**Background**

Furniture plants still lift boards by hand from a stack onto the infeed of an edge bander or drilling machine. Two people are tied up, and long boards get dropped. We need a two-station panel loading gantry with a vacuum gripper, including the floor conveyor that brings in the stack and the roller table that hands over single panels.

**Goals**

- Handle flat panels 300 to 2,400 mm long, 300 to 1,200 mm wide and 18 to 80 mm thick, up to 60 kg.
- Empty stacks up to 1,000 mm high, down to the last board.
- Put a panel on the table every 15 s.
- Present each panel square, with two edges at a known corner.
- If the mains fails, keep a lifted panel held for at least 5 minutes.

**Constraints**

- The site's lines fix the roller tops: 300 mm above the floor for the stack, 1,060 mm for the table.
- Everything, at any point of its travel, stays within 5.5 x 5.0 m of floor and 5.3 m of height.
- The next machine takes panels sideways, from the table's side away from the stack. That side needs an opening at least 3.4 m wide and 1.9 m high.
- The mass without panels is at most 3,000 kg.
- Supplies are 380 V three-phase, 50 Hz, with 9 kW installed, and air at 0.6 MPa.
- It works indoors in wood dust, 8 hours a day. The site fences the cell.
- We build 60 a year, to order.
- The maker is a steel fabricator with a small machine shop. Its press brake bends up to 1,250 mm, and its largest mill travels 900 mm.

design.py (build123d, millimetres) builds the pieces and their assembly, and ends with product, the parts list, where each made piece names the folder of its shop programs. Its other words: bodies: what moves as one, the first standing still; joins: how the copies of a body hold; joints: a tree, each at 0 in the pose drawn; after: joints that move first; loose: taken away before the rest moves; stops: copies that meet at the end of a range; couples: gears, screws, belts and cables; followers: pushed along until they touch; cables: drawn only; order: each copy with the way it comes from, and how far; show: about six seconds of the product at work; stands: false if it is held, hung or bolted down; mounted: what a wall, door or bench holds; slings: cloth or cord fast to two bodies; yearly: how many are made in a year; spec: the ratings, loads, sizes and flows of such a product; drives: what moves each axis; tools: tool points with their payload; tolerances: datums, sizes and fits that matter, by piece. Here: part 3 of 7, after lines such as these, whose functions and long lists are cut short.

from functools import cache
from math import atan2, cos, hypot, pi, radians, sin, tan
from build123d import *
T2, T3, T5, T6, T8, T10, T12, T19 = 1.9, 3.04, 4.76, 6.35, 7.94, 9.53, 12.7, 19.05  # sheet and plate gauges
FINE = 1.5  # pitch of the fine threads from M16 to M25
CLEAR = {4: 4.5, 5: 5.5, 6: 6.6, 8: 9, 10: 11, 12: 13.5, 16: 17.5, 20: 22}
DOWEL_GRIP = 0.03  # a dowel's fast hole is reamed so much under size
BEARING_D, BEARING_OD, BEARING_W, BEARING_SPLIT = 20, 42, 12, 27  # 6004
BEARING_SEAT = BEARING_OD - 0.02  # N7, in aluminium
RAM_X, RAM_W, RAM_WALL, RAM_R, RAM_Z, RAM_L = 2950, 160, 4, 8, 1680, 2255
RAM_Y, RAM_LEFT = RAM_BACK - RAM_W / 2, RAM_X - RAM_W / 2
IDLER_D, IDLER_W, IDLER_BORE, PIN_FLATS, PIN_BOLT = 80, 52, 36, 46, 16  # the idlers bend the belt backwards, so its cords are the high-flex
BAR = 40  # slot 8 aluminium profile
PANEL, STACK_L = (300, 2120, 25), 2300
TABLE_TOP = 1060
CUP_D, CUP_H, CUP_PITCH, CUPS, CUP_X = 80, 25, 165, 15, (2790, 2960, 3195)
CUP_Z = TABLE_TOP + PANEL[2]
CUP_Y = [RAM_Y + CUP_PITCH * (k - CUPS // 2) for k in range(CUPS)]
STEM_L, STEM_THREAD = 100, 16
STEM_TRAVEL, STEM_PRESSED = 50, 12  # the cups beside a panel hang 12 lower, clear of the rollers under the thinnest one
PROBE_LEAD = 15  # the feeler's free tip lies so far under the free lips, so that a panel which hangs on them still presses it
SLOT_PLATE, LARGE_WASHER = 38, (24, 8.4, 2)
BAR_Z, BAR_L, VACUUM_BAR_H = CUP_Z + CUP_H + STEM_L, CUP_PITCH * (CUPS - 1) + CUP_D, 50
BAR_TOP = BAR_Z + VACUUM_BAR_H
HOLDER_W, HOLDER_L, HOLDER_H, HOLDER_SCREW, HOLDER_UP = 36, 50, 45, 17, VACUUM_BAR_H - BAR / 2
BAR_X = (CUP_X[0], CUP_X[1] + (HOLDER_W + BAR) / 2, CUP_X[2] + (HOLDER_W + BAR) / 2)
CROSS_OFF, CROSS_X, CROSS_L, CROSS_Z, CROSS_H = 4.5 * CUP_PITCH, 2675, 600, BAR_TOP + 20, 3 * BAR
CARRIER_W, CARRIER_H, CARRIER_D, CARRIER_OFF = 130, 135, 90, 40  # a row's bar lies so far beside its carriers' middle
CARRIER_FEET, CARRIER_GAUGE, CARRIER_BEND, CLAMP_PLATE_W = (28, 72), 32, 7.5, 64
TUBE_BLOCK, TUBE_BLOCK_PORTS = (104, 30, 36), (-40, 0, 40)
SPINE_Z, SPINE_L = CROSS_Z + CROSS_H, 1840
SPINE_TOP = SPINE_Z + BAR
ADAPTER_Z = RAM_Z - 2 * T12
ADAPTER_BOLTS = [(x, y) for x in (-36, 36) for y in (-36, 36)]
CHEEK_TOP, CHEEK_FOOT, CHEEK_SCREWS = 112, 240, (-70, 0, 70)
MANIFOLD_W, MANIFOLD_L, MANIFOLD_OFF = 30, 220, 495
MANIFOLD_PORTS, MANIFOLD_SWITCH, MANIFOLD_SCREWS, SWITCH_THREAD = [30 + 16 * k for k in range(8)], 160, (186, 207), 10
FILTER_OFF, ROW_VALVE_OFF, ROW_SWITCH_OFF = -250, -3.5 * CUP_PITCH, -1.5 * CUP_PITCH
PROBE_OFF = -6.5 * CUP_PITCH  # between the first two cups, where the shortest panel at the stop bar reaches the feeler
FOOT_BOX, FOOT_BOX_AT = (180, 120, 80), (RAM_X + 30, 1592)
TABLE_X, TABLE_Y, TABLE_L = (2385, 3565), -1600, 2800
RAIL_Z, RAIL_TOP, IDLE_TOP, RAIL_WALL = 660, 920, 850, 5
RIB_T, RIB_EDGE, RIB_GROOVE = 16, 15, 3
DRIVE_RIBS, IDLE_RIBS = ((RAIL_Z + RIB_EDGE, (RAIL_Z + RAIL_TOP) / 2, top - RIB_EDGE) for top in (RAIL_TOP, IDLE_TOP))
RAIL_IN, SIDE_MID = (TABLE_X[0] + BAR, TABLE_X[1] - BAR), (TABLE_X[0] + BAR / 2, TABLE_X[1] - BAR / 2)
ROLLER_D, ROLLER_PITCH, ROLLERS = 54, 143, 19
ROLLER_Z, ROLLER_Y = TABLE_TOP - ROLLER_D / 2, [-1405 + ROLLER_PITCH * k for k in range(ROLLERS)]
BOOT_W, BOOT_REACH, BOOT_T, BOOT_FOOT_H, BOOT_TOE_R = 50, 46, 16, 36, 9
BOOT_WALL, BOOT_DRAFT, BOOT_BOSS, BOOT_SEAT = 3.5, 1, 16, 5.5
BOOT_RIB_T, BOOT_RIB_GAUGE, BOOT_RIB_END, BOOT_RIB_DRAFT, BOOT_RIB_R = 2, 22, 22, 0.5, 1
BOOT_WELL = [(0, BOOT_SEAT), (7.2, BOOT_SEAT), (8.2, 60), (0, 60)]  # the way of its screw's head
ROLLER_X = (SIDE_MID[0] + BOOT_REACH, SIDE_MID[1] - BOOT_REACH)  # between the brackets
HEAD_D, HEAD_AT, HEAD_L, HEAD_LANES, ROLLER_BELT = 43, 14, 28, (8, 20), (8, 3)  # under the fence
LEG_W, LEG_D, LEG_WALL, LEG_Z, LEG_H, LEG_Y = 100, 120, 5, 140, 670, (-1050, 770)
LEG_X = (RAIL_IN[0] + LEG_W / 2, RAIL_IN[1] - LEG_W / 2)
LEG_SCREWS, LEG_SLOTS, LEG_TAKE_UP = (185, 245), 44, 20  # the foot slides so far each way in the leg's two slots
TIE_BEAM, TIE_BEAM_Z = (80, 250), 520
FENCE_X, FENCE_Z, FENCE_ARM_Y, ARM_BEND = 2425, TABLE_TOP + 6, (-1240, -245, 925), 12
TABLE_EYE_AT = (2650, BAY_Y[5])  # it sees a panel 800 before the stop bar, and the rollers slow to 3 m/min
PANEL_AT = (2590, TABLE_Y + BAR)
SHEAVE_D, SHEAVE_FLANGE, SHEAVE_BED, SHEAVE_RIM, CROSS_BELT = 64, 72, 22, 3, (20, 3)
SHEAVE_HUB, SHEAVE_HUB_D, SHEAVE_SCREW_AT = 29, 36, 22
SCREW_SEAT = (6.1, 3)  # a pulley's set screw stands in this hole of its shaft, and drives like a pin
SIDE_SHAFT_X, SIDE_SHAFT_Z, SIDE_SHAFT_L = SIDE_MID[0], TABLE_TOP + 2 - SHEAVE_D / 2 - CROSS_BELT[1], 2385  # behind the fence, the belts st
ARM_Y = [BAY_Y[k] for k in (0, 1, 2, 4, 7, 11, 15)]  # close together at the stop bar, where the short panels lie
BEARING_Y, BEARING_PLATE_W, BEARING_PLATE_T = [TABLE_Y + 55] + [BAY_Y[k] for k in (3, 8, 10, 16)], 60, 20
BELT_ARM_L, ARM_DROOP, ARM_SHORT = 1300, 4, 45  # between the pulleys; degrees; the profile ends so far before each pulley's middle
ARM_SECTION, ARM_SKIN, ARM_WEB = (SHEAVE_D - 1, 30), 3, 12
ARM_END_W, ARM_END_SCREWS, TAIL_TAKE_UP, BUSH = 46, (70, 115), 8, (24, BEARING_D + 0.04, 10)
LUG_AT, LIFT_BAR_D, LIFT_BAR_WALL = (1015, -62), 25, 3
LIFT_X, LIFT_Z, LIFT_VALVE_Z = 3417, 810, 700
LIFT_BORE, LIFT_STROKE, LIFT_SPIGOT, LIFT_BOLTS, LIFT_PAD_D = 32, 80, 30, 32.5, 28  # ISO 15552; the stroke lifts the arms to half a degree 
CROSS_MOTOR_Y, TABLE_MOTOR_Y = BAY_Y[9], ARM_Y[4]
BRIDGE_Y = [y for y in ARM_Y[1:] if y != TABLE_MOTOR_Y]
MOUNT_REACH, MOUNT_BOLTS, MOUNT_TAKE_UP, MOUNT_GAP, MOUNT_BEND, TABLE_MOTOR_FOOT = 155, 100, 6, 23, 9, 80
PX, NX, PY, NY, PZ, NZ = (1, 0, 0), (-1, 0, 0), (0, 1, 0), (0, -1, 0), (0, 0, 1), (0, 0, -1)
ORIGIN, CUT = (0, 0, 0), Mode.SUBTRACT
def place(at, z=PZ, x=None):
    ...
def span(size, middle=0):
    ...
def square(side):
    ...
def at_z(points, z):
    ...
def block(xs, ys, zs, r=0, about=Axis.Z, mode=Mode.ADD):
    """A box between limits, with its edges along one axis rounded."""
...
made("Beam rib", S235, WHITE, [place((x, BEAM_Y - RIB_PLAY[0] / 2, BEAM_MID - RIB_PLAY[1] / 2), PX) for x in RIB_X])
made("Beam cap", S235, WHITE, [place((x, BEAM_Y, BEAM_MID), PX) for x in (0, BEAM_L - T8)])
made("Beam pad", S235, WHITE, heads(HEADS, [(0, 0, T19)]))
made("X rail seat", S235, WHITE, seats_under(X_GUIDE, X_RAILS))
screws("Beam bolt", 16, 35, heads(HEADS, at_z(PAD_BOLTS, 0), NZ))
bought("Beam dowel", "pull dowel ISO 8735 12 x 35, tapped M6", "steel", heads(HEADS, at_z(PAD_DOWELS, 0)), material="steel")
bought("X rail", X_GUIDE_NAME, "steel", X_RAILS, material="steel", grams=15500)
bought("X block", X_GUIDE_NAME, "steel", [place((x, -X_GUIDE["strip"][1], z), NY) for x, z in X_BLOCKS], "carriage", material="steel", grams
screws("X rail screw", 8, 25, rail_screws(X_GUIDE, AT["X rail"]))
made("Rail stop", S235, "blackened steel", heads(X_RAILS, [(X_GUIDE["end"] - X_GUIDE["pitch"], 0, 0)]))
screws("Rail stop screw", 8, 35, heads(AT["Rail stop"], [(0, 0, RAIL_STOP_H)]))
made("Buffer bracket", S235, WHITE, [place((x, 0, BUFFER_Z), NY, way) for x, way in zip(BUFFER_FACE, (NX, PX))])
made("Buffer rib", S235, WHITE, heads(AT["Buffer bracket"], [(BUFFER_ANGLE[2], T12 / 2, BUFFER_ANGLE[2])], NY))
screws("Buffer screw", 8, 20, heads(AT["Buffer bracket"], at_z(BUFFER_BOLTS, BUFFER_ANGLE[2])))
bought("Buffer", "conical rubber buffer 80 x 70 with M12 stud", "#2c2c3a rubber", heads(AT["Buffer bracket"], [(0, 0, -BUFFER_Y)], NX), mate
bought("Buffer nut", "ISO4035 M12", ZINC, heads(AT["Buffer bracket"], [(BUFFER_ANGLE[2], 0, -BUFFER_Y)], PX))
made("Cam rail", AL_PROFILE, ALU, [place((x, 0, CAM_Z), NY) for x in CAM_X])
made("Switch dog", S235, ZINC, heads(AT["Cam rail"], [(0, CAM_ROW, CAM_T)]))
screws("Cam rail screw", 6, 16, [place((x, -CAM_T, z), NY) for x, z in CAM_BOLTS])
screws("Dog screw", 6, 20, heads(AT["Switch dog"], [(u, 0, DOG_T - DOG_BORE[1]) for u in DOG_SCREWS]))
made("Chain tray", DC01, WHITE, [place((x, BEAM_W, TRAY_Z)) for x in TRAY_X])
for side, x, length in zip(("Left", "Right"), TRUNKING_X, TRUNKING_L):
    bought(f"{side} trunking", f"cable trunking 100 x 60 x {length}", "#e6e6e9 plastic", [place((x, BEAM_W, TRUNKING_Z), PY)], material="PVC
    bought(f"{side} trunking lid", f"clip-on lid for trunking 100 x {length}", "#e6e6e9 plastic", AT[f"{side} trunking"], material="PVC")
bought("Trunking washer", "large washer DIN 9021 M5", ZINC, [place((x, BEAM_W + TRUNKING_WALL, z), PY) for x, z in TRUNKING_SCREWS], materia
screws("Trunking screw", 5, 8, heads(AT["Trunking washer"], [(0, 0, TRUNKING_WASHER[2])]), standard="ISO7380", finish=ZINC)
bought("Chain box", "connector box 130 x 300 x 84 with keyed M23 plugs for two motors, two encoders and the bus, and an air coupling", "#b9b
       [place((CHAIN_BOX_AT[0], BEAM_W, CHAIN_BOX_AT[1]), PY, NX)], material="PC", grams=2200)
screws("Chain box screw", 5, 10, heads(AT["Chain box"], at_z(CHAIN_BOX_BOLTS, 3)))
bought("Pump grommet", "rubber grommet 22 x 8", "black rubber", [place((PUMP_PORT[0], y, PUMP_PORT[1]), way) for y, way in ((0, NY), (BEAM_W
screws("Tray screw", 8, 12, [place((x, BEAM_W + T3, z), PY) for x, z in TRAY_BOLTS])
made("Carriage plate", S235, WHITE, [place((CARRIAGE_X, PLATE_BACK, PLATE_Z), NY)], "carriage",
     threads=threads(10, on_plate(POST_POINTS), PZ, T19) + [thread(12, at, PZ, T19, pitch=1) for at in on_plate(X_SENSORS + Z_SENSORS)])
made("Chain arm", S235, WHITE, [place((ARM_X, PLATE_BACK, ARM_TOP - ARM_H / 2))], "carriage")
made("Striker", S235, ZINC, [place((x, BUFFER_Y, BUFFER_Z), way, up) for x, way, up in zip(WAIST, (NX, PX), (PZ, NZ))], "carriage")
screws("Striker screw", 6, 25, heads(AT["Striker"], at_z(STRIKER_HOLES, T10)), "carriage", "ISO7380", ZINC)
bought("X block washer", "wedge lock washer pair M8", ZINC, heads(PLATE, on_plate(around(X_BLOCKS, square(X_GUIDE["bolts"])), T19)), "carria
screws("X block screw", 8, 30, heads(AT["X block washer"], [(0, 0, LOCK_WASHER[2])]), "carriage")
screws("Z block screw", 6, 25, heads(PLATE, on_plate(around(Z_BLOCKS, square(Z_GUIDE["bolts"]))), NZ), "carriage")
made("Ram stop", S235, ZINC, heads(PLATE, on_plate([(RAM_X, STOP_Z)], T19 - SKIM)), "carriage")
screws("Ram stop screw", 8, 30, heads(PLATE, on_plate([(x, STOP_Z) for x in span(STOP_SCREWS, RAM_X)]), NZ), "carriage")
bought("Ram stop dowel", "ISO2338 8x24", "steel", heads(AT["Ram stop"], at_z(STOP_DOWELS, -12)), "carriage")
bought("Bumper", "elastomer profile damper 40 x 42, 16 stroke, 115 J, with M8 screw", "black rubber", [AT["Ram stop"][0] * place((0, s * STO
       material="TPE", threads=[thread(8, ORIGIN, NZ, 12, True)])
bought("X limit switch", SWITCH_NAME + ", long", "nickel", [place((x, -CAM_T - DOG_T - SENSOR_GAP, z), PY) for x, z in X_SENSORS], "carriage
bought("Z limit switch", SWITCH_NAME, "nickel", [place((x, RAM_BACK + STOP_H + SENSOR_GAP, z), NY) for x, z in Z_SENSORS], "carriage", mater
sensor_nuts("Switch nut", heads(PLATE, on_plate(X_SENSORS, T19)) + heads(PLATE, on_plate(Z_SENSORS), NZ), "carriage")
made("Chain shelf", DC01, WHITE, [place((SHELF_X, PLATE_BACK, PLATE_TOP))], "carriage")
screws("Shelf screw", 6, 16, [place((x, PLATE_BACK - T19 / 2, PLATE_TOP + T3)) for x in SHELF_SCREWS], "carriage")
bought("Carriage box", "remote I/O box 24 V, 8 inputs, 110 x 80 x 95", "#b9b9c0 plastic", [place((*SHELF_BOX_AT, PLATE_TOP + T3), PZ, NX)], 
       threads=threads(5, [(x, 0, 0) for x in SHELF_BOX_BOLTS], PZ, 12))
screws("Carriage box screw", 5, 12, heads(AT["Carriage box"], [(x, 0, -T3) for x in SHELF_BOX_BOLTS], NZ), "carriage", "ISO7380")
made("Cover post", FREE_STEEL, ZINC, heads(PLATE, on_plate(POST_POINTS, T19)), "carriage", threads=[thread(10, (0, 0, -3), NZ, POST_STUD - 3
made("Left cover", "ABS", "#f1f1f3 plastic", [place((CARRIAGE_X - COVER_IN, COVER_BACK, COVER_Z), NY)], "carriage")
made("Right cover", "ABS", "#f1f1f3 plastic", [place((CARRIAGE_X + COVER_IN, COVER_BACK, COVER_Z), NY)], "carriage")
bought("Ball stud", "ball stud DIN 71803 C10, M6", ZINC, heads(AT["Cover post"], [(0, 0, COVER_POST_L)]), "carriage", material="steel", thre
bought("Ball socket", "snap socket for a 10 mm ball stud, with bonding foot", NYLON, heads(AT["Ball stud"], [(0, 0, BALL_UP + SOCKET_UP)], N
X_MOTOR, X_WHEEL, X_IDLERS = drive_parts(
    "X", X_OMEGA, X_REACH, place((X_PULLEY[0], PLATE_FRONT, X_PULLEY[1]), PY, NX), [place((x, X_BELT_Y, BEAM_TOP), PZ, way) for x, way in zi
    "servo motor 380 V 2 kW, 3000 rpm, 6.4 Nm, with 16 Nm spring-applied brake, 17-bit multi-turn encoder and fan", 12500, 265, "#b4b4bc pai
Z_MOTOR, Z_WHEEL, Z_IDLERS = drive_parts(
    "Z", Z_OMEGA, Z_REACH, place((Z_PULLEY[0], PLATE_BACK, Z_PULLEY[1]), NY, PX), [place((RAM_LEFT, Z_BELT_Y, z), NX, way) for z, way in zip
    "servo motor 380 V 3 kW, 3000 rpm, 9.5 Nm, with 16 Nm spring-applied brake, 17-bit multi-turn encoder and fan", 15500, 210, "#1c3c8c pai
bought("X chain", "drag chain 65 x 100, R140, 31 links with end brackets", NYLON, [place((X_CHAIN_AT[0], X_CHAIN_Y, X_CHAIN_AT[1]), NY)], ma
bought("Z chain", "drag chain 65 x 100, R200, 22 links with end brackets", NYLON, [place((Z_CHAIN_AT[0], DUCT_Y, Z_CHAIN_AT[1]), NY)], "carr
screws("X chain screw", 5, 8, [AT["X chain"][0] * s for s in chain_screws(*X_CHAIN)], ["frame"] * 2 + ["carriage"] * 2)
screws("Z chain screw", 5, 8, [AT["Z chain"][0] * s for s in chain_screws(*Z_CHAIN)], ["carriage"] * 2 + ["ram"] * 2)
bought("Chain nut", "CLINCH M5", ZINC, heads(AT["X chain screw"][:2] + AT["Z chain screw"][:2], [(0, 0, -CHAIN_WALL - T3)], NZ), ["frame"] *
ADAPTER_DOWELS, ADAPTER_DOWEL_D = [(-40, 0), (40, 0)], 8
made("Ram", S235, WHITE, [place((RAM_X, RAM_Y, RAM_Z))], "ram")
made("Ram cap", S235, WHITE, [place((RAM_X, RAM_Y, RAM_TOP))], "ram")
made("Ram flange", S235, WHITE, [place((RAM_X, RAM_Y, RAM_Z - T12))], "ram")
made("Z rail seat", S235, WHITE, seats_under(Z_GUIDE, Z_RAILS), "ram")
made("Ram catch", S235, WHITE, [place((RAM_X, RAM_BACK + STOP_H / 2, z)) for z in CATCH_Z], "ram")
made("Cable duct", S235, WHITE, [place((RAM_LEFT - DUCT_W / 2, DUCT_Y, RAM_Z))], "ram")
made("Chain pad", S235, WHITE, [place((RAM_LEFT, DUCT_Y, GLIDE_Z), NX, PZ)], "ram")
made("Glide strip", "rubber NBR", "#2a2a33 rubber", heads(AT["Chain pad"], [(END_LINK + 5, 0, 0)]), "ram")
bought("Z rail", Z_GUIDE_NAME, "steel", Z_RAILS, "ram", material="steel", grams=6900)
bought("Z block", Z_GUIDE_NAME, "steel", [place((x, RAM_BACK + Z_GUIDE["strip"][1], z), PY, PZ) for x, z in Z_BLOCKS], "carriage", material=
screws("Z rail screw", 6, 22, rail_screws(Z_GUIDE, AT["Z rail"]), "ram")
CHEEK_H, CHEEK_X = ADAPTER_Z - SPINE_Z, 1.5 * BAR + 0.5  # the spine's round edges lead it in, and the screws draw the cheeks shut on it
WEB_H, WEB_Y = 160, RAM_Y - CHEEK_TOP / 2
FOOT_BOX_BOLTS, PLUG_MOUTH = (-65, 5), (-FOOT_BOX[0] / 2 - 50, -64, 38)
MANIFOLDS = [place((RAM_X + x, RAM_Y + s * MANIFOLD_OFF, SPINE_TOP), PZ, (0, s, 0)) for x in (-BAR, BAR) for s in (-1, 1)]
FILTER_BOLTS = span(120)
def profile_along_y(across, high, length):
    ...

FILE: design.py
@cache
def make_spine():
    with BuildPart() as p:
        profile_along_y(3, 1, SPINE_L)
        holes([(x, y, BAR / 2) for x in (-BAR, BAR) for y in span(2 * CROSS_OFF)], NZ, CLEAR[8], BAR)
        holes([(x, s * (MANIFOLD_OFF + u), 8) for x in (-BAR, BAR) for s in (-1, 1) for u in MANIFOLD_SCREWS] + [(0, FILTER_OFF + y, 8) for y in FILTER_BOLTS], NZ, 6, 16)
        for s, way in ((-1, PX), (1, NX)):
            holes([(s * (BAR + 8), y, 0) for y in CHEEK_SCREWS], way, 8, 21)
    return p.part


CARRIER_X, CARRIER_SIDES = [x - CARRIER_OFF for x in BAR_X], (1, 1, -1)  # outside the cross bars, but for the last row
CARRIER_ROWS = [z - BAR_TOP for z in span(2 * BAR, CROSS_Z + CROSS_H / 2)]
CARRIER_BOLTS = [(x, y) for y in CARRIER_ROWS for x in span(CARRIER_GAUGE)]


def under_carriers(side):
    """Where the carriers' floors are screwed to a row's bar, from its middle."""
    return [s * (CROSS_OFF + side * (BAR / 2 + u)) for s in (-1, 1) for u in CARRIER_FEET]


@cache
def make_cross_bar():
    with BuildPart() as p:
        extrude(Plane.YZ * slot_section(1, 3), CROSS_L)
        holes([(x + u - CROSS_X, -BAR / 2, z) for x in CARRIER_X for u in span(CARRIER_GAUGE) for z in span(2 * BAR)], PY, CLEAR[8], BAR)
        holes([(x - CROSS_X, 0, BAR + 8) for x in span(2 * BAR, RAM_X)], NZ, 8, 21)
    return p.part


@cache
def make_slot_plate():
    """Carries a screw's head across the slot, onto the profile's corners."""
    with BuildPart() as p:
        with BuildSketch():
            RectangleRounded(SLOT_PLATE, SLOT_PLATE, 3)
        extrude(amount=T10)
        holes([ORIGIN], PZ, CLEAR[8], T10)
    return p.part


@cache
def make_row_carrier():
    """Its back, z = 0, is clamped to a cross bar; a row's bar hangs under its floor, on either side of the hole that one cup's tube passes."""
    bend, half, relief = T5 + CARRIER_BEND, CARRIER_W / 2 - T5 - CARRIER_BEND, 3
    with BuildPart() as p:
        block(span(2 * half), (bend + relief, CARRIER_H), (0, T5))
        block(span(2 * (half - relief)), (bend, CARRIER_H), (0, T5))
        flange((relief - half, bend), (half - relief, bend), T5, CARRIER_D, CARRIER_BEND)
        flange((half, bend + relief), (half, CARRIER_H), T5, CARRIER_D, CARRIER_BEND)
        flange((-half, CARRIER_H), (-half, bend + relief), T5, CARRIER_D, CARRIER_BEND)
        extrude(Plane.YZ * outline([(CARRIER_H, CARRIER_D / 2), (CARRIER_H, CARRIER_D), (CARRIER_H - CARRIER_D / 2, CARRIER_D)]), CARRIER_W, both=True, mode=CUT)
        holes(at_z(CARRIER_BOLTS, 0), PZ, CLEAR[8], T5)
        holes([(x, 0, z) for x in span(2 * CARRIER_OFF) for z in CARRIER_FEET], PY, CLEAR[6], T5)
        holes([(0, 0, (CUP_PITCH - BAR) / 2)], PY, 24, T5)
    return p.part


@cache
def make_clamp_plate():
    """Lies across the cross bar's slots, opposite a carrier, and takes its four screws."""
    with BuildPart() as p:
        block(span(CLAMP_PLATE_W), (CARRIER_ROWS[0] - 16, CARRIER_ROWS[1] + 16), (0, T8), 6)
        holes(at_z(CARRIER_BOLTS, 0), PZ, 8, T8)
    return p.part


TUBE_BLOCK_BEND = 22


@cache
def make_tube_block():
    """The tubes of the middle row's three end cups plug in at its front, and leave below."""
    wide, high, deep = TUBE_BLOCK
    with BuildPart() as p:
        block(span(wide), span(high), (0, deep))
        holes([(x, 0, 0) for x in span(CARRIER_GAUGE)], PZ, CLEAR[8], deep)
        blind_taps([(x, 3, deep) for x in TUBE_BLOCK_PORTS], NZ, 8, 8, 1, deep - TUBE_BLOCK_BEND + 6)
        blind_taps([(x, -high / 2, TUBE_BLOCK_BEND) for x in TUBE_BLOCK_PORTS], PY, 8, 8, 1, high / 2)
    return p.part


@cache
def make_cup_bar():
    with BuildPart() as p:
        profile_along_y(1, 1, BAR_L)
        holes([(-8, y - RAM_Y + HOLDER_SCREW, 0) for y in CUP_Y], PX, 6, 16)
        holes([(0, y, 8) for y in under_carriers(1) + under_carriers(-1)], NZ, 6, 16)
    return p.part


GALLERY_D, GALLERY_Z, PROBE_UP = 22, (BAR - VACUUM_BAR_H) / 2, 18


@cache
def make_vacuum_bar():
    """The first row's bar is its own manifold: the stems, the valve and the switch screw into its gallery, and the fixing holes end short of it."""
    top = VACUUM_BAR_H / 2
    with BuildPart() as p:
        with BuildSketch(Plane.XZ):
            RectangleRounded(BAR, VACUUM_BAR_H, 3)
            with Locations((0, GALLERY_Z)):
                Circle(GALLERY_D / 2, mode=CUT)
            with Locations(*[(x, GALLERY_Z + y) for x in span(BAR) for y in (-8, 8)]):
                Rectangle(4, 3, mode=CUT)
            with GridLocations(BAR - 10, VACUUM_BAR_H - 10, 2, 2):
                Circle(2.5, mode=CUT)
        extrude(amount=BAR_L / 2, both=True)
        holes([(0, y - RAM_Y, -top) for y in CUP_Y], PZ, STEM_THREAD, top + GALLERY_Z)
        holes([(0, ROW_VALVE_OFF, top)], NZ, 16, top - GALLERY_Z)
        holes([(0, ROW_SWITCH_OFF, top)], NZ, SWITCH_THREAD, top - GALLERY_Z)
        blind_taps([(0, y, top) for y in under_carriers(1)], NZ, 6, 13, drilled=16)
        blind_taps([(BAR / 2, PROBE_OFF - HOLDER_SCREW, GALLERY_Z + PROBE_UP)], NX, 6, 11)
    return p.part


@cache
def make_gallery_plug():
    with BuildPart() as p:
        r = GALLERY_D / 2 - 0.03
        turned([(0, 0), (r, 0), (r, -11), (r - 1, -12), (0, -12)])
    return p.part


@cache
def make_cup_holder(tongue=True):
    """Cut from a profile; its tongue lies in the bar's slot."""
    with BuildPart() as p:
        block(span(HOLDER_W), span(HOLDER_L), (0, HOLDER_H), 3, Axis.Y)
        if tongue:
            block((HOLDER_W / 2, HOLDER_W / 2 + 3), span(HOLDER_L), span(8, HOLDER_UP))
        holes([ORIGIN], PZ, STEM_THREAD, HOLDER_H)
        holes([(-HOLDER_W / 2, HOLDER_SCREW, HOLDER_UP)], PX, CLEAR[6], HOLDER_W + 3)
    return p.part


def make_probe_holder():
    return make_cup_holder(False)


@cache
def make_cup():
    with BuildPart() as p:
        r = CUP_D / 2
        turned([(r, 0), (r, 2), (r - 10, 10), (16, 18), (14, CUP_H), (5, CUP_H), (5, 12), (r - 13, 6), (r - 4, 0)])
    return p.part


STEM_COLLAR = 12
STEM_NECK = STEM_COLLAR - STEM_L + STEM_TRAVEL - STEM_PRESSED


@cache
def make_stem(threaded):
    """The plunger's barrel; z = 0 is its hexagon's seat."""
    with BuildPart() as p:
        turned([(0, STEM_NECK), (9, STEM_NECK), (9, 0), (8, 0), (8, threaded), (5, threaded), *([(5, threaded + 12), (0, threaded + 12)] if threaded > BAR else [(0, threaded)])])
        hexagon(22, (-7, 0))
        holes([(0, 0, STEM_NECK)], PZ, 12.1, 10 - STEM_NECK)
        holes([(0, 0, STEM_NECK)], PZ, 6, 200)
    return p.part


@cache
def make_stem_rod():
    """The plunger's hollow rod; z = 0 is the cup's top."""
    with BuildPart() as p:
        turned([(3, -10), (5, -10), (5, 0), (12, 0), (12, STEM_COLLAR - 3), (6, STEM_COLLAR), (6, STEM_COLLAR + STEM_TRAVEL + 10), (3, STEM_COLLAR + STEM_TRAVEL + 10)])
    return p.part


PROBE_ROD, PROBE_PIN, PROBE_L = STEM_TRAVEL - STEM_PRESSED - PROBE_LEAD + 10, 100, 215
PROBE_Z = BAR_Z + VACUUM_BAR_H / 2 + GALLERY_Z + PROBE_UP - HOLDER_UP


@cache
def make_panel_probe():
    """The barrel; z = 0 is its pin's tip, and its lead leaves at the top."""
    with BuildPart() as p:
        turned([(5.1, PROBE_ROD), (8, PROBE_ROD), (8, PROBE_L - 6), (4, PROBE_L - 6), (4, PROBE_L), (0, PROBE_L), (0, PROBE_PIN + PROBE_ROD), (5.1, PROBE_PIN + PROBE_ROD)])
    return p.part


def make_probe_pin():
    with BuildPart() as p:
        turned([(0, 0), (5, 0), (7, 3), (7, 8), (5, 10), (5, PROBE_PIN), (0, PROBE_PIN)])
    return p.part


@cache
def make_manifold():
    with BuildPart() as p:
        block((0, MANIFOLD_L), span(MANIFOLD_W), (0, MANIFOLD_W))
        blind_taps([(0, 0, MANIFOLD_W / 2)], PX, 16, 16, 1.5, MANIFOLD_SWITCH + 7)
        holes([(x, 0, MANIFOLD_W) for x in MANIFOLD_PORTS], NZ, 8, MANIFOLD_W / 2)
        holes([(MANIFOLD_SWITCH, 0, MANIFOLD_W)], NZ, SWITCH_THREAD, MANIFOLD_W / 2)
        holes([(x, 0, 0) for x in MANIFOLD_SCREWS], PZ, CLEAR[6], MANIFOLD_W)
    return p.part


VALVE_MOUTH, VALVE_COIL = (0, 0, 71), (0, 58, 32)


@cache
def make_zone_valve():
    """Its outlet screws in toward -z; the coil stands toward +y."""
    with BuildPart() as p:
        turned([(0, -10), (8, -10), (8, 0), (11, 0), (11, 10), (0, 10)])
        block(span(28), span(28), (10, 55), 3)
        block(span(24), (14, VALVE_COIL[1]), (17, 48), 5, Axis.Y)
        bosses([(0, 0, 55)], PZ, 18, 16)
        holes([(0, 0, -10)], PZ, 10, 24)
        holes([VALVE_MOUTH], NZ, 12, 14)
    return p.part


@cache
def make_push_fitting():
    with BuildPart() as p:
        turned([(2, -7), (4, -7), (4, 0), (6, 0), (6, 14), (3, 14), (3, 4), (2, 4)])
    return p.part


@cache
def make_vacuum_switch():
    r = SWITCH_THREAD / 2
    with BuildPart() as p:
        turned([(0, -7), (r, -7), (r, 0), (7, 0), (7, 38), (4, 38), (4, 46), (0, 46)])
    return p.part


@cache
def make_port_plug():
    with BuildPart() as p:
        turned([(0, -7), (4, -7), (4, 0), (6, 0), (6, 3), (0, 3)])
        hexagon(4, (-1, 3), CUT)
    return p.part


FILTER_SIDE, FILTER_END, FILTER_TOP, FILTER_INLET, FILTER_COIL = (20, 30), 59, 89, (-54, 0, 50), (21, 28, 100)


@cache
def make_line_filter():
    with BuildPart() as p:
        block(span(40), span(140), (0, 6), 6)
        block(span(64), span(90), (6, 75), 10)
        turned([(0, 0), (14, 0), (14, 14), (26, 18), (26, 70), (18, 78), (0, 78)], [(32, 0, 45)], PX)
        bosses([FILTER_INLET], PX, 30, 22)
        bosses([(s * FILTER_SIDE[0], -FILTER_END, FILTER_SIDE[1]) for s in (-1, 1)], PY, 16, 2 * FILTER_END)
        bosses([(0, y, FILTER_TOP) for y in span(40)], NZ, 16, 14)
        block(span(18, FILTER_COIL[0]), span(24, FILTER_COIL[1]), (75, FILTER_COIL[2]), 3)
        holes([(0, y, 0) for y in FILTER_BOLTS], PZ, CLEAR[6], 6)
    return p.part


@cache
def make_panel():
    with BuildPart() as p:
        Box(*PANEL, align=Align.MIN)
    return p.part


CROSS_Y = span(2 * CROSS_OFF, RAM_Y)
HOLDERS = [place((x, y, BAR_Z)) for x in CUP_X[1:] for y in CUP_Y]
PORTS = [[m * Pos(x, 0, MANIFOLD_W) for x in MANIFOLD_PORTS] for m in MANIFOLDS]
FRONT_CUPS = CUPS // 2 + 1
ON_PANEL = [(x, y) for x in CUP_X for y in CUP_Y if all(0 < v - start < size for v, start, size in zip((x, y), PANEL_AT, PANEL))]
CUP_PLACES = [place((x, y, CUP_Z if (x, y) in ON_PANEL else CUP_Z - STEM_PRESSED)) for x in CUP_X for y in CUP_Y]
made("Adapter plate", S235, WHITE, [place((RAM_X, RAM_Y, ADAPTER_Z))], "ram")
made("Adapter cheek", S235, WHITE, [place((RAM_X + x, RAM_Y, SPINE_Z), PX) for x in (-CHEEK_X - T8, CHEEK_X)], "ram")
made("Adapter web", S235, WHITE, [place((RAM_X, WEB_Y, ADAPTER_Z), NY)], "ram")
screws("Adapter bolt", 12, 25, heads(AT["Adapter plate"], at_z(ADAPTER_BOLTS, 0), NZ), "ram")
bought("Adapter dowel", "ISO2338 8x24", "steel", heads(AT["Adapter plate"], at_z(ADAPTER_DOWELS, 0)), "ram")
bought("Gripper box", "remote I/O box 24 V, 8 inputs and 8 outputs, with plug", "#e6e6e9 plastic", [place((FOOT_BOX_AT[0], WEB_Y - T8, FOOT_BOX_AT[1]), NY)], "ram", material="PC", grams=1200,
       threads=threads(5, [(x, 0, 0) for x in FOOT_BOX_BOLTS], PZ, 12))
screws("Gripper box screw", 5, 16, heads(AT["Gripper box"], [(x, 0, -T8) for x in FOOT_BOX_BOLTS], NZ), "ram")
made("Spine", AL_PROFILE, ALU, [place((RAM_X, RAM_Y, SPINE_Z + BAR / 2))], "ram")
screws("Cheek screw", 8, 35, [place((RAM_X + s * (CHEEK_X + T8), RAM_Y + y, SPINE_Z + BAR / 2), (s, 0, 0)) for s in (-1, 1) for y in CHEEK_SCREWS], "ram")
made("Cross bar", AL_PROFILE, ALU, [place((CROSS_X, y, CROSS_Z + CROSS_H / 2)) for y in CROSS_Y], "ram")
made("Slot plate", S235, ZINC, [place((x, y, SPINE_TOP)) for x in span(2 * BAR, RAM_X) for y in CROSS_Y], "ram")
screws("Cross bar screw", 8, 80, heads(AT["Slot plate"], [(0, 0, T10)]), "ram")
CARRIERS = [place((x, y + s * side * BAR / 2, BAR_TOP), (0, s * side, 0), (-s * side, 0, 0)) for y, s in zip(CROSS_Y, (-1, 1)) for x, side in zip(CARRIER_X, CARRIER_SIDES)]
BLOCK_CARRIERS = CARRIERS[1::len(BAR_X)]
made("Row carrier", "aluminium 5052-H32", GREY, CARRIERS, "ram")
made("Clamp plate", S235, GREY, heads(CARRIERS, [(0, 0, -BAR - T8)]), "ram")
screws("Carrier screw", 8, 55, [at for carrier in CARRIERS for at in heads([carrier], at_z(CARRIER_BOLTS[:2] if carrier in BLOCK_CARRIERS else CARRIER_BOLTS, T5))], "ram", finish=ZINC)
made("Tube block", AL_BAR, "black anodised aluminium", heads(BLOCK_CARRIERS, [(0, CARRIER_ROWS[1], T5)]), "ram")

screws("Tube block screw", 8, 90, heads(AT["Tube block"], [(x, 0, TUBE_BLOCK[2]) for x in span(CARRIER_GAUGE)]), "ram", finish=ZINC)
bought("Block fitting", "push-in fitting M8x1 for 6 mm tube", "nickel",
       heads(AT["Tube block"], [(x, 3, TUBE_BLOCK[2]) for x in TUBE_BLOCK_PORTS]) + heads(AT["Tube block"], [(x, -TUBE_BLOCK[1] / 2, TUBE_BLOCK_BEND) for x in TUBE_BLOCK_PORTS], NY), "ram", material="brass",
       threads=[thread(8, ORIGIN, NZ, 7, True, 1)])
made("Vacuum bar", AL_PROFILE, ALU, [place((BAR_X[0], RAM_Y, BAR_Z + VACUUM_BAR_H / 2))], "ram")
made("Cup bar", AL_PROFILE, ALU, [place((x, RAM_Y, BAR_TOP - BAR / 2)) for x in BAR_X[1:]], "ram")
ROW_HEADS = [place((x, RAM_Y + y, BAR_TOP + T5)) for x, side in zip(BAR_X, CARRIER_SIDES) for y in under_carriers(side)]
screws("Vacuum bar screw", 6, 16, ROW_HEADS[:4], "ram", finish=ZINC)
screws("Cup bar screw", 6, 30, ROW_HEADS[4:], "ram", finish=ZINC)
made("Cup holder", AL_PROFILE, "black anodised aluminium", HOLDERS, "ram")
screws("Holder screw", 6, 65, heads(HOLDERS, [(-HOLDER_W / 2, HOLDER_SCREW, HOLDER_UP)], NX), "ram")
SHORT_STEM_NAME = f"spring plunger M16x1.5, {STEM_TRAVEL} mm travel, with check valve"
LONG_STEM_NAME = SHORT_STEM_NAME + " and 6 mm push-in port"
STEM_RODS, STEM_FOOT = heads(CUP_PLACES, [(0, 0, CUP_H)]), [thread(10, ORIGIN, NZ, 10, True)]
bought("Short stem", SHORT_STEM_NAME, "nickel", [place((CUP_X[0], y, BAR_Z)) for y in CUP_Y], "ram", material="brass", grams=80, threads=[thread(STEM_THREAD, ORIGIN, PZ, 11, True, FINE)])
bought("Short stem rod", SHORT_STEM_NAME, "steel", STEM_RODS[:CUPS], "ram", material="steel", grams=50, threads=STEM_FOOT)
bought("Long stem", LONG_STEM_NAME, "nickel", HOLDERS, "ram", material="brass", grams=110, threads=[thread(STEM_THREAD, ORIGIN, PZ, HOLDER_H, True, FINE)])
bought("Long stem rod", LONG_STEM_NAME, "steel", STEM_RODS[CUPS:], "ram", material="steel", grams=50, threads=STEM_FOOT)
bought("Cup", "suction cup 80 mm with M10 insert", "#e8d783 rubber", CUP_PLACES, "ram", material="silicone", threads=[thread(10, (0, 0, CUP_H), NZ, 12)])
made("Probe holder", AL_PROFILE, "black anodised aluminium", [place((BAR_X[0] + (BAR + HOLDER_W) / 2, RAM_Y + PROBE_OFF, PROBE_Z), PZ, NX)], "ram",
     threads=[thread(STEM_THREAD, ORIGIN, PZ, HOLDER_H, pitch=FINE)])
screws("Probe screw", 6, 45, heads(AT["Probe holder"], [(-HOLDER_W / 2, HOLDER_SCREW, HOLDER_UP)], NX), "ram")
PROBE_NAME = f"sprung panel feeler M16x1.5, {STEM_TRAVEL} mm travel, with 24 V switch"
bought("Panel probe", PROBE_NAME, "blackened steel", heads(AT["Probe holder"], [(0, 0, CUP_Z - PROBE_Z)]), "ram", material="brass", grams=200,
       threads=[thread(16, (0, 0, PROBE_ROD), PZ, PROBE_L - 6 - PROBE_ROD, True, FINE)])
bought("Probe pin", PROBE_NAME, "steel", AT["Panel probe"], "ram", material="steel")
bought("Probe nut", "ISO4035 M16x1.5", "nickel", heads(AT["Probe holder"], [(0, 0, HOLDER_H)]), "ram")
bought("Gallery plug", "sealing plug 22 x 12, bonded in", ALU, [AT["Vacuum bar"][0] * place((0, s * BAR_L / 2, GALLERY_Z), (0, s, 0)) for s in (-1, 1)], "ram", material="aluminium")
BAR_ENDS = [place((0, s * BAR_L / 2, 0), (0, s, 0)) for s in (-1, 1)]
bought("Vacuum bar cap", "end cap for 40 x 50 profile", NYLON, [AT["Vacuum bar"][0] * end for end in BAR_ENDS], "ram", material="PA6")
bought("Bar cap", "end cap for 40 x 40 profile", NYLON, [bar * end for bar in AT["Cup bar"] for end in BAR_ENDS], "ram", material="PA6")
bought("Cross bar cap", "end cap for 40 x 120 profile", NYLON, [bar * place((x, 0, 0), way) for bar in AT["Cross bar"] for x, way in ((0, NX), (CROSS_L, PX))], "ram", material="PA6")
bought("Spine cap", "end cap for 120 x 40 profile", NYLON, [AT["Spine"][0] * place((0, s * SPINE_L / 2, 0), (0, s, 0)) for s in (-1, 1)], "ram", material="PA6")
made("Manifold", AL_BAR, ALU, MANIFOLDS, "ram")
screws("Manifold screw", 6, 55, heads(MANIFOLDS, [(x, 0, MANIFOLD_W) for x in MANIFOLD_SCREWS]), "ram")
bought("Zone valve", "3/2 solenoid vacuum valve, normally open, 24 V 5 W, M16x1.5", "#55555f paint",
       [m * place((0, 0, MANIFOLD_W / 2), NX, NY) for m in MANIFOLDS] + [place((BAR_X[0], RAM_Y + ROW_VALVE_OFF, BAR_TOP), PZ, NY)], "ram", material="aluminium", grams=220,
       threads=[thread(16, ORIGIN, NZ, 10, True, 1.5)])
bought("Push fitting", "push-in fitting M8x1 for 6 mm tube", "nickel", [p for k, ports in enumerate(PORTS) for p in ports[:CUPS - FRONT_CUPS if k % 2 else FRONT_CUPS]], "ram", material="brass",
       threads=[thread(8, ORIGIN, NZ, 7, True, 1)])
bought("Port plug", "blanking plug M8x1 with seal", "nickel", [ports[-1] for ports in PORTS[1::2]], "ram", material="brass", threads=[thread(8, ORIGIN, NZ, 7, True, 1)])
bought("Vacuum switch", "vacuum switch M10x1, 24 V PNP", "#55555f plastic", heads(MANIFOLDS, [(MANIFOLD_SWITCH, 0, MANIFOLD_W)]) + [place((BAR_X[0], RAM_Y + ROW_SWITCH_OFF, BAR_TOP))], "ram",
       material="brass", threads=[thread(SWITCH_THREAD, ORIGIN, NZ, 7, True, 1)])
bought("Line filter", "vacuum filter with vacuum switch, 24 V changeover valve for blow-off and five-way distributor", "#b4b4bc paint", [place((RAM_X, RAM_Y + FILTER_OFF, SPINE_TOP))], "ram", material="aluminium", grams=900)
screws("Filter screw", 6, 30, heads(AT["Line filter"], [(0, y, 6) for y in FILTER_BOLTS]), "ram")
bought("Panel", "melamine-faced board 2120 x 300 x 25", "#ececee plastic", [place((*PANEL_AT, TABLE_TOP))], "panel", material="MDF", prop=True)


# ================================================================ roller table
TABLE_W = RAIL_IN[1] - RAIL_IN[0]
STOP_Y = TABLE_Y + BAR / 2
FENCE_Y, FENCE_L = TABLE_Y + BAR, TABLE_L - BAR
FOOT_TUBE, FOOT_WALL, FOOT_HOLES = (80, 100), 6, [(0, -76), (0, 76)]
FOOT_SCREWS, SLOT_ENDS = [(y, z) for y in span(LEG_SLOTS) for z in LEG_SCREWS], (LEG_SCREWS[0] - LEG_TAKE_UP, LEG_SCREWS[1] + LEG_TAKE_UP)
LEGS = [place((x, y, 0), PZ, way) for y in LEG_Y for x, way in zip(LEG_X, (PX, NX))]  # +x looks toward the table's middle
TABLE_BOX, TABLE_BOX_Z, TABLE_BOX_BOLTS = (90, 130, 110), 540, [(-15, -75), (15, 75)]
LOW_RIB, MID_RIB, TOP_RIB = DRIVE_RIBS
LIFT_VALVE_BOLTS, EYE_ARM_SCREWS, LIFT_BRACKET_SCREWS = span(66), span(26), span(70)
MOUNT_SCREWS = [(y, z) for y in span(TOP_RIB - LOW_RIB) for z in (35, 68)]
MOUNTS = [place((RAIL_IN[0], TABLE_MOTOR_Y - TABLE_MOTOR_FOOT, MID_RIB), NY), place((RAIL_IN[0], CROSS_MOTOR_Y + MOUNT_GAP, MID_RIB), PY)]
MOUNT_HEADS = heads(MOUNTS, [(T6, y, z) for y, z in MOUNT_SCREWS], PX)
LIFT_BRACKET_Y = [ARM_Y[0] + ROLLER_PITCH / 2 - LIFT_PAD_D / 2, ARM_Y[-1] - ROLLER_PITCH / 2 - LIFT_PAD_D / 2]
LIFT_Y = [y for middle in LIFT_BRACKET_Y for y in span(ROLLER_PITCH, middle)]


@cache
def make_table_leg():
    with BuildPart() as p:
        extrude(Plane.XY.offset(LEG_Z) * box_section(LEG_W, LEG_D, LEG_WALL, 2 * LEG_WALL), LEG_H)
        holes([(-LEG_W / 2, 0, z) for z in (LOW_RIB, MID_RIB)], PX, CLEAR[10], LEG_WALL)
        holes([(LEG_W / 2, 0, z) for z in (LOW_RIB, MID_RIB)], NX, 18, LEG_WALL)  # the screws pass through here
        with BuildSketch(Plane.YZ.offset(LEG_W / 2)):
            with Locations(*[(y, sum(SLOT_ENDS) / 2) for y in span(LEG_SLOTS)]):
                SlotCenterToCenter(SLOT_ENDS[1] - SLOT_ENDS[0], CLEAR[8], rotation=90)
        extrude(amount=-LEG_WALL, mode=CUT)
        holes([(-x, LEG_D / 2, TABLE_BOX_Z + z) for x, z in TABLE_BOX_BOLTS] + [(x, LEG_D / 2, LIFT_VALVE_Z) for x in LIFT_VALVE_BOLTS], NY, 5, LEG_WALL)
    return p.part


@cache
def make_table_box():
    with BuildPart() as p:
        add(make_junction_box(*TABLE_BOX, ()))
        block(span(50), span(TABLE_BOX[1] + 36), (0, 3), 5)
        holes(at_z(TABLE_BOX_BOLTS, 0), PZ, CLEAR[5], 3)
    return p.part


@cache
def make_table_beam():
    with BuildPart() as p:
        extrude(Plane.YZ * box_section(*TIE_BEAM, LEG_WALL, 2 * LEG_WALL), TABLE_W - 2 * LEG_W)
    return p.part


@cache
def make_foot_tube():
    """Stock section, 10 smaller than the leg's bore; four screws clamp it to the slotted wall at any height."""
    with BuildPart() as p:
        extrude(Plane.XY.offset(T8) * box_section(*FOOT_TUBE, FOOT_WALL, 2 * FOOT_WALL), 290)
        holes([(FOOT_TUBE[0] / 2, y, z) for y, z in FOOT_SCREWS], NX, 8, FOOT_WALL)
    return p.part


@cache
def make_foot_plate():
    with BuildPart() as p:
        with BuildSketch():
            RectangleRounded(130, 190, 8)
            with Locations((0, 0), *FOOT_HOLES):
                Circle(7, mode=CUT)
        extrude(amount=T8)
    return p.part


def rail_rooms(ribs):
    return [(low + RIB_T / 2, high - RIB_T / 2) for low, high in zip(ribs, ribs[1:])]


def table_side(inner, ribs, taps):
    """Hollow profile whose inner face looks toward x = inner; each rib has a groove outside, and takes screws. taps: thread and (y, z) of the holes in the inner face."""
    top, face = ribs[-1] + RIB_EDGE, inner * BAR / 2
    with BuildPart() as p:
        with BuildSketch(Plane.XZ.offset(-TABLE_Y)):
            with Locations((0, RAIL_Z)):
                RectangleRounded(BAR, top - RAIL_Z, 3, align=(Align.CENTER, Align.MIN))
            for low, high in rail_rooms(ribs):
                with Locations((0, (low + high) / 2)):
                    RectangleRounded(BAR - 2 * RAIL_WALL, high - low, 4, mode=CUT)
            with Locations(*[(-face, z) for z in ribs]):
                Rectangle(2 * RIB_GROOVE, 8, mode=CUT)
        extrude(amount=-TABLE_L)
        holes([(0, y, top) for y in ROLLER_Y], NZ, 8, RIB_EDGE + RIB_T / 2)
        for d, points in [(10, [(y, z) for y in LEG_Y for z in (LOW_RIB, MID_RIB)]), (8, [(STOP_Y, z) for z in ribs[1:]]), *taps]:
            blind_taps([(face, y, z) for y, z in points], (-inner, 0, 0), d, 22)
    return p.part


@cache
def make_drive_side():
    taps = [(10, [(y, MID_RIB) for y in BRIDGE_Y]), (8, [(y, TOP_RIB) for y in BEARING_Y] + [(at.position.Y, at.position.Z) for at in MOUNT_HEADS]),
            (6, [(TABLE_EYE_AT[1] + y, TOP_RIB) for y in EYE_ARM_SCREWS])]
    with BuildPart() as p:
        add(table_side(1, DRIVE_RIBS, taps))
        blind_taps([(RIB_GROOVE - BAR / 2, y, z) for y in FENCE_ARM_Y for z in (MID_RIB, TOP_RIB)], PX, 6, 18)
    return p.part


@cache
def make_idle_side():
    return table_side(-1, IDLE_RIBS, [(8, [(y + u, z) for y in LIFT_BRACKET_Y for u in LIFT_BRACKET_SCREWS for z in (LOW_RIB, MID_RIB)])])


@cache
def make_side_cap(ribs):
    # Its plugs have crush ribs, drawn as 0.1 of oversize
    with BuildPart() as p:
        block(span(BAR), (RAIL_Z, ribs[-1] + RIB_EDGE), (0, 5), 3)
        for room in rail_rooms(ribs):
            block(span(BAR - 2 * RAIL_WALL + 0.1), room, (-8, 0), 4)
    return p.part


# ---------------------------------------------------------------- rollers and their drive
AXLE_D, AXLE_UP = 12, ROLLER_Z - RAIL_TOP
ROLLER_L = ROLLER_X[1] - ROLLER_X[0]


def boot_body(inset=0):
    """The roller bracket's solid form, or with an inset its hollow; it is drawn from the mould along x."""
    toe, high, shin, sole = -BAR / 2 + 1, BOOT_FOOT_H, BOOT_REACH - BOOT_T, inset and tan(radians(BOOT_DRAFT))
    with BuildPart() as p:
        with BuildSketch(Plane.YZ.offset(BOOT_REACH)):
            SlotCenterToCenter(2 * AXLE_UP, BOOT_W - 2 * inset, rotation=90)
        extrude(amount=toe - BOOT_REACH - 1, taper=BOOT_DRAFT)
        with BuildSketch(Plane.XZ) as side:
            Polygon((toe, -sole * toe), (2 * BOOT_REACH, -sole * 2 * BOOT_REACH), (2 * BOOT_REACH, 2 * AXLE_UP), (shin, 2 * AXLE_UP), (shin, 2.2 * high), (shin / 2, high), (toe, high - 3), align=None)
            fillet([v for v in side.vertices() if 0 < v.X < BOOT_REACH and v.Y < AXLE_UP], 10)
            if inset:
                offset(amount=-inset)
        extrude(amount=BOOT_W, both=True, mode=Mode.INTERSECT)
        fillet(p.faces().sort_by(Axis.X)[0].edges().sort_by(Axis.Z)[1:], BOOT_TOE_R - inset)
    return p.part


def boot_hollow():
    """Two ribs tie the screw's raised seat to the instep, so that the belts' pull doesn't bend the sole."""
    edge = BOOT_WELL[2][0]
    with BuildPart() as p:
        add(boot_body(BOOT_WALL))
        with BuildSketch(Plane.YZ.offset(BOOT_RIB_END)):
            with GridLocations(BOOT_RIB_GAUGE, 0, 2, 1):
                Rectangle(BOOT_RIB_T, 2 * AXLE_UP)
        extrude(amount=-BOOT_RIB_END - BAR / 2, taper=-BOOT_RIB_DRAFT, mode=CUT)
        with BuildSketch(Plane.XZ):
            Polygon((-BAR / 2, 0), (BOOT_REACH - BOOT_T, 0), (edge, BOOT_SEAT), (-BAR / 2, BOOT_SEAT + (edge + BAR / 2) * tan(radians(BOOT_DRAFT))), align=None)
        extrude(amount=BOOT_RIB_GAUGE / 2, both=True, mode=CUT)
        roots = p.edges().filter_by_position(Axis.X, -BAR / 2, BOOT_RIB_END - 0.1).filter_by(lambda e: abs(abs(e.center().Y) - BOOT_RIB_GAUGE / 2) < BOOT_RIB_T)
        fillet(roots, BOOT_RIB_R)
    return p.part


@cache
def make_roller_bracket():
    """A boot that is hollow toward the roller. Its screw goes down through the instep onto a seat between two ribs, and the axle is screwed against the boss."""
    shin, deep = BOOT_REACH - BOOT_T, BOOT_T - BOOT_WALL
    with BuildPart() as p:
        add(boot_body())
        add(boot_hollow(), mode=CUT)
        turned([(0, 0), (BOOT_BOSS / 2 + 0.2, 0), (BOOT_BOSS / 2, deep), (0, deep)], [(shin + BOOT_WALL, 0, AXLE_UP)], PX)
        turned([(0, 0), (CLEAR[8] / 2, 0), (CLEAR[8] / 2 + 0.2, BOOT_T), (0, BOOT_T)], [(shin, 0, AXLE_UP)], PX, CUT)
        turned(BOOT_WELL, mode=CUT)
        holes([ORIGIN], PZ, CLEAR[8], BOOT_SEAT)
    return p.part


@cache
def make_roller_post():
    """Lifts the idle side's brackets, so that the cross belts' arms can sink between them."""
    with BuildPart() as p:
        extrude(slot_section(1, 1), RAIL_TOP - IDLE_TOP)
        holes([ORIGIN], PZ, CLEAR[8], RAIL_TOP - IDLE_TOP)
    return p.part

def belt_head(start):
    """(radius, height) corners of a poly-V head for two belts; its grooves are drawn as a plain bed"""
    bed, rim, end = HEAD_D / 2, HEAD_D / 2 + ROLLER_BELT[1], start + HEAD_L
    return [(rim, start), (rim, start + 3), (bed, start + 3), (bed, end - 3), (rim, end - 3), (rim, end)]


@cache
def make_table_roller():
    """Sleeved tube with its end housings and belt head; z = 0 is the drive side's bracket."""
    r, bore, tube, end = ROLLER_D / 2, AXLE_D / 2 + 0.05, HEAD_AT + HEAD_L, ROLLER_L - 3.1
    with BuildPart() as p:
        turned([(bore, 3.1), (18, 3.1), (18, HEAD_AT), *belt_head(HEAD_AT), (r - 2, tube + 8), (r, tube + 10), (r, end - 10), (r - 2, end - 8), (r - 2, end), (bore, end),
                (bore, end - 17), (r - 4, end - 17), (r - 4, tube + 10), (bore, tube + 10)])
    return p.part


AXLE_TAP = 18


@cache
def make_table_axle():
    end = [(0, AXLE_TAP), (4, AXLE_TAP), (4, 0), (8, 0), (8, 3), (AXLE_D / 2, 3)]
    with BuildPart() as p:
        turned(end + [(x, ROLLER_L - z) for x, z in reversed(end)])
    return p.part


@cache
def make_belt_loop(centres, d, width, t):
    """An endless belt round two like wheels, from the origin along x."""
    with BuildPart() as p:
        with BuildSketch():
            with Locations((centres / 2, 0)):
                SlotCenterToCenter(centres, d + 2 * t)
                SlotCenterToCenter(centres, d, mode=CUT)
        extrude(amount=width / 2, both=True)
    return p.part


@cache
def make_pulley_stud(d, threaded, stand_off, width):
    """The fixed part of an idler pulley: it is screwed in up to z = 0, and its wheel turns between a collar and the head."""
    end = stand_off + width + 0.1
    with BuildPart() as p:
        turned([(0, -threaded), (d / 2, -threaded), (d / 2, 0), (10, 0), (10, stand_off - 0.1), (AXLE_D / 2, stand_off - 0.1), (AXLE_D / 2, end), (10, end), (10, end + 4), (0, end + 4)])
        hexagon(6, (end - 2, end + 4), CUT)
    return p.part


HEAD_X = ROLLER_X[0] + HEAD_AT
BRIDGE_STUD, BRIDGE_CENTRES = (10, 18, HEAD_X - RAIL_IN[0], HEAD_L), hypot(ROLLER_PITCH / 2, ROLLER_Z - MID_RIB)


@cache
def make_bridge_pulley():
    """Two belts in a V take the drive down to it and up again, under a cross belt's arm."""
    with BuildPart() as p:
        turned([(AXLE_D / 2 + 0.05, 0), *belt_head(0), (AXLE_D / 2 + 0.05, HEAD_L)])
    return p.part


@cache
def make_motor_mount():
    """x = 0 lies on the drive side; the slots take up the belt."""
    bend, high = T6 + MOUNT_BEND, (TOP_RIB - LOW_RIB) / 2 + RIB_EDGE
    with BuildPart() as p:
        with BuildSketch() as s:
            Polygon((bend, -high), (MOUNT_REACH - 110, -high), (MOUNT_REACH + 72, -66), (MOUNT_REACH + 72, 66), (MOUNT_REACH - 110, high), (bend, high), align=None)
            fillet(s.vertices().group_by(Axis.X)[-1], 10)
            with Locations((MOUNT_REACH, 0)):
                SlotCenterToCenter(2 * MOUNT_TAKE_UP, 30, mode=CUT)
                with Locations(*square(MOUNT_BOLTS)):
                    SlotCenterToCenter(2 * MOUNT_TAKE_UP, CLEAR[8], mode=CUT)
        extrude(amount=T6)
        flange((bend, high), (bend, -high), T6, 85, MOUNT_BEND)
        holes([(0, y, z) for y, z in MOUNT_SCREWS], PX, CLEAR[8], T6)
    return p.part


GEARMOTOR_BORE, GEARMOTOR_BOX, GEARMOTOR_FOOT_AT = 60, (0, 105, 185), 70


def inline_gearmotor():
    """Gear case, motor and fan cowl along +z, with the terminal box toward +y."""
    turned([(0, 0), (56, 0), (56, 90), (66, 92), (66, 104), (60, 106), (60, 240), (63, 242), (63, 298), (52, 310), (0, 310)])
    block(span(80), (50, GEARMOTOR_BOX[1]), span(90, GEARMOTOR_BOX[2]), 6, Axis.Y)


TABLE_MOTOR_TAPS = [(TABLE_MOTOR_FOOT, y, GEARMOTOR_FOOT_AT + z) for y, z in square(MOUNT_BOLTS)]
TABLE_MOTOR_X = RAIL_IN[0] + MOUNT_REACH - GEARMOTOR_FOOT_AT


@cache
def make_table_gearmotor():
    with BuildPart() as p:
        inline_gearmotor()
        block((40, TABLE_MOTOR_FOOT), span(60), (10, 85))
        block((TABLE_MOTOR_FOOT - 14, TABLE_MOTOR_FOOT), span(MOUNT_BOLTS + 24), span(MOUNT_BOLTS + 24, GEARMOTOR_FOOT_AT), 8, Axis.X)
        holes(TABLE_MOTOR_TAPS, NX, 8, 14)
        holes([ORIGIN], PZ, BEARING_D + 0.1, GEARMOTOR_BORE + 0.1)
    return p.part


@cache
def make_table_motor_shaft():
    """With its belt head, which takes the place of one bridge pulley."""
    start, r = HEAD_X - TABLE_MOTOR_X, BEARING_D / 2
    with BuildPart() as p:
        turned([(0, start), *belt_head(start), (r, start + HEAD_L), (r, GEARMOTOR_BORE), (0, GEARMOTOR_BORE)])
    return p.part


# ---------------------------------------------------------------- cross feed
SIDE_SHAFT_D = BEARING_D - 0.04  # ground, f7
SHEAVE_HALF = SHEAVE_BED / 2 + SHEAVE_RIM
SIDE_SHAFT_Y, SHEAVE_Y = BEARING_Y[0] - BEARING_PLATE_T / 2, (*ARM_Y, CROSS_MOTOR_Y)
CROSS_MOTOR_AT = (RAIL_IN[0] + MOUNT_REACH, MID_RIB)
CROSS_DRIVE = (CROSS_MOTOR_AT[0] - SIDE_SHAFT_X, CROSS_MOTOR_AT[1] - SIDE_SHAFT_Z)
ARMS = [place((SIDE_SHAFT_X, y, SIDE_SHAFT_Z), NY, (cos(radians(ARM_DROOP)), 0, -sin(radians(ARM_DROOP)))) for y in ARM_Y]  # x along the arm, y up, z toward the front
LIFT_BAR_AT = (ARMS[0] * Pos(*LUG_AT)).position


@cache
def make_side_shaft():
    """It slides into its bearings, which bearing-fit compound keeps from creeping. It drives the belts, and the arms swing on it."""
    with BuildPart() as p:
        bosses([ORIGIN], PZ, SIDE_SHAFT_D, SIDE_SHAFT_L)
        holes([(SIDE_SHAFT_D / 2, 0, y - SHEAVE_SCREW_AT - SIDE_SHAFT_Y) for y in SHEAVE_Y], NX, *SCREW_SEAT)
    return p.part


PLATE_STEP, PLATE_RELIEF, PLATE_TAIL = (RAIL_TOP - SIDE_SHAFT_Z, SIDE_SHAFT_X - RAIL_IN[0]), 10, (60, 20)


def bearing_plate_outline():
    (seat, face), r = PLATE_STEP, BEARING_PLATE_W / 2
    back, tail = face - PLATE_TAIL[1], seat - PLATE_TAIL[0]
    with BuildSketch() as s:
        with BuildLine():
            ThreePointArc((0, -r), (r, 0), (0, r))
            Polyline((0, r), (seat + 35, r), (seat, BAR + face - 2), (seat, face), (tail, face), (tail, back), (seat, back), (seat + 35, -r), (0, -r))
        make_face()
        fillet([v for v in s.vertices() if v.X == seat + 35], 20)
    return s.sketch.face()


@cache
def make_bearing_plate():
    """Stands on the drive side, with its tail screwed to the inner face; the origin is the shaft's middle, and x points up."""
    with BuildPart() as p:
        extrude(bearing_plate_outline(), BEARING_PLATE_T, dir=PZ)
        holes(at_z([PLATE_STEP], 0), PZ, PLATE_RELIEF, BEARING_PLATE_T)
        holes([ORIGIN], PZ, IDLER_BORE, BEARING_PLATE_T)
        holes([(0, 0, BEARING_PLATE_T)], NZ, BEARING_SEAT, BEARING_W)
        holes([(TOP_RIB - SIDE_SHAFT_Z, PLATE_STEP[1], BEARING_PLATE_T / 2)], NY, CLEAR[8], PLATE_TAIL[1])
    return p.part


def sheave_rim():
    """(radius, height) corners of a flanged wheel for the flat belts; z = 0 is the belt's middle."""
    half = [(SHEAVE_FLANGE / 2, -SHEAVE_HALF), (SHEAVE_FLANGE / 2, -SHEAVE_BED / 2), (SHEAVE_D / 2, -SHEAVE_BED / 2)]
    return half + [(r, -z) for r, z in reversed(half)]


@cache
def make_belt_pulley():
    r, hub = BEARING_D / 2, SHEAVE_HUB_D / 2
    with BuildPart() as p:
        turned([(r, -SHEAVE_HALF), *sheave_rim(), (hub, SHEAVE_HALF), (hub, SHEAVE_HUB), (r, SHEAVE_HUB)])
        holes([(0, 0, SHEAVE_SCREW_AT)], PX, 6, hub)
    return p.part


TAIL_STUD = (12, 9, ARM_SECTION[1] / 2 - SHEAVE_HALF, 2 * SHEAVE_HALF)


@cache
def make_tail_pulley():
    with BuildPart() as p:
        turned([(AXLE_D / 2 + 0.05, -SHEAVE_HALF), *sheave_rim(), (AXLE_D / 2 + 0.05, SHEAVE_HALF)])
    return p.part


COLLAR = (32, 14)


@cache
def make_shaft_collar():
    with BuildPart() as p:
        add(make_ring(COLLAR[0], BEARING_D, COLLAR[1]))
        holes([(0, 0, COLLAR[1] / 2)], PX, 6, COLLAR[0] / 2)
    return p.part


LUG_SCREWS, TAIL_SCREWS = span(44, LUG_AT[0]), [BELT_ARM_L - x for x in ARM_END_SCREWS]


@cache
def make_belt_arm():
    """The belt's upper run slides on its top; the web in its middle takes the screws."""
    (high, wide), room = ARM_SECTION, (ARM_SECTION[0] - ARM_WEB) / 2 - ARM_SKIN
    with BuildPart() as p:
        with BuildSketch(Plane.YZ.offset(ARM_SHORT)):
            RectangleRounded(high, wide, 2)
            with GridLocations(room + ARM_WEB, 1, 2, 1):
                RectangleRounded(room, wide - 2 * ARM_SKIN, 2, mode=CUT)
        extrude(amount=BELT_ARM_L - 2 * ARM_SHORT)
        holes([(x, 0, -wide / 2) for x in (*ARM_END_SCREWS, *LUG_SCREWS, *TAIL_SCREWS)], PZ, 8, wide)
    return p.part


def arm_end(bore, take_up=0):
    """A strap from the pulley's middle to the arm's two screws."""
    with BuildPart() as p:
        with BuildSketch():
            SlotCenterPoint((ARM_END_SCREWS[1] / 2, 0), (0, 0), ARM_END_W)
            Circle(bore / 2, mode=CUT)
            with Locations(*[(x, 0) for x in ARM_END_SCREWS]):
                if take_up:
                    SlotCenterToCenter(2 * take_up, CLEAR[8], mode=CUT)
                else:
                    Circle(CLEAR[8] / 2, mode=CUT)
        extrude(amount=T10)
    return p.part


@cache
def make_arm_head():
    return arm_end(BUSH[0] - DOWEL_GRIP)


@cache
def make_arm_tail():
    """It is drawn out in its slots to tension the belt."""
    return arm_end(TAIL_STUD[0], TAIL_TAKE_UP)


LUG_R, LUG_BORE = 23, LIFT_BAR_D + 0.3


@cache
def make_arm_lug():
    """Hangs past the belt's lower run, and holds the lift bar."""
    drop = LUG_AT[1]
    with BuildPart() as p:
        with BuildSketch() as s:
            Polygon((-35, 14), (-35, -14), (-LUG_R, -35), (-LUG_R, drop - LUG_R), (LUG_R, drop - LUG_R), (LUG_R, -35), (35, -14), (35, 14), align=None)
            fillet(s.vertices(), 10)
        extrude(amount=T10, dir=PZ)
        holes([(x - LUG_AT[0], 0, 0) for x in LUG_SCREWS], PZ, CLEAR[8], T10)
        holes([(0, drop, 0)], PZ, LUG_BORE, T10)
        holes([(0, drop, T10 / 2)], NX, 5, LUG_R)
    return p.part


LIFT_BAR_Y = (ARM_Y[0] - 40, ARM_Y[-1] + 40)


@cache
def make_lift_bar():
    """Ties the seven arms together, and lies on the cylinders' rods."""
    return make_ring(LIFT_BAR_D, LIFT_BAR_D - 2 * LIFT_BAR_WALL, LIFT_BAR_Y[1] - LIFT_BAR_Y[0])


@cache
def make_tube_plug():
    # Its ribs are drawn as 0.1 of oversize
    r, rib = LIFT_BAR_D / 2, LIFT_BAR_D / 2 - LIFT_BAR_WALL + 0.05
    with BuildPart() as p:
        turned([(0, 4), (r - 2, 4), (r, 2), (r, 0), (rib, 0), (rib, -11), (rib - 2, -11), (rib - 2, 0), (0, 0)])
    return p.part


LIFT_REACH = RAIL_IN[1] - LIFT_X
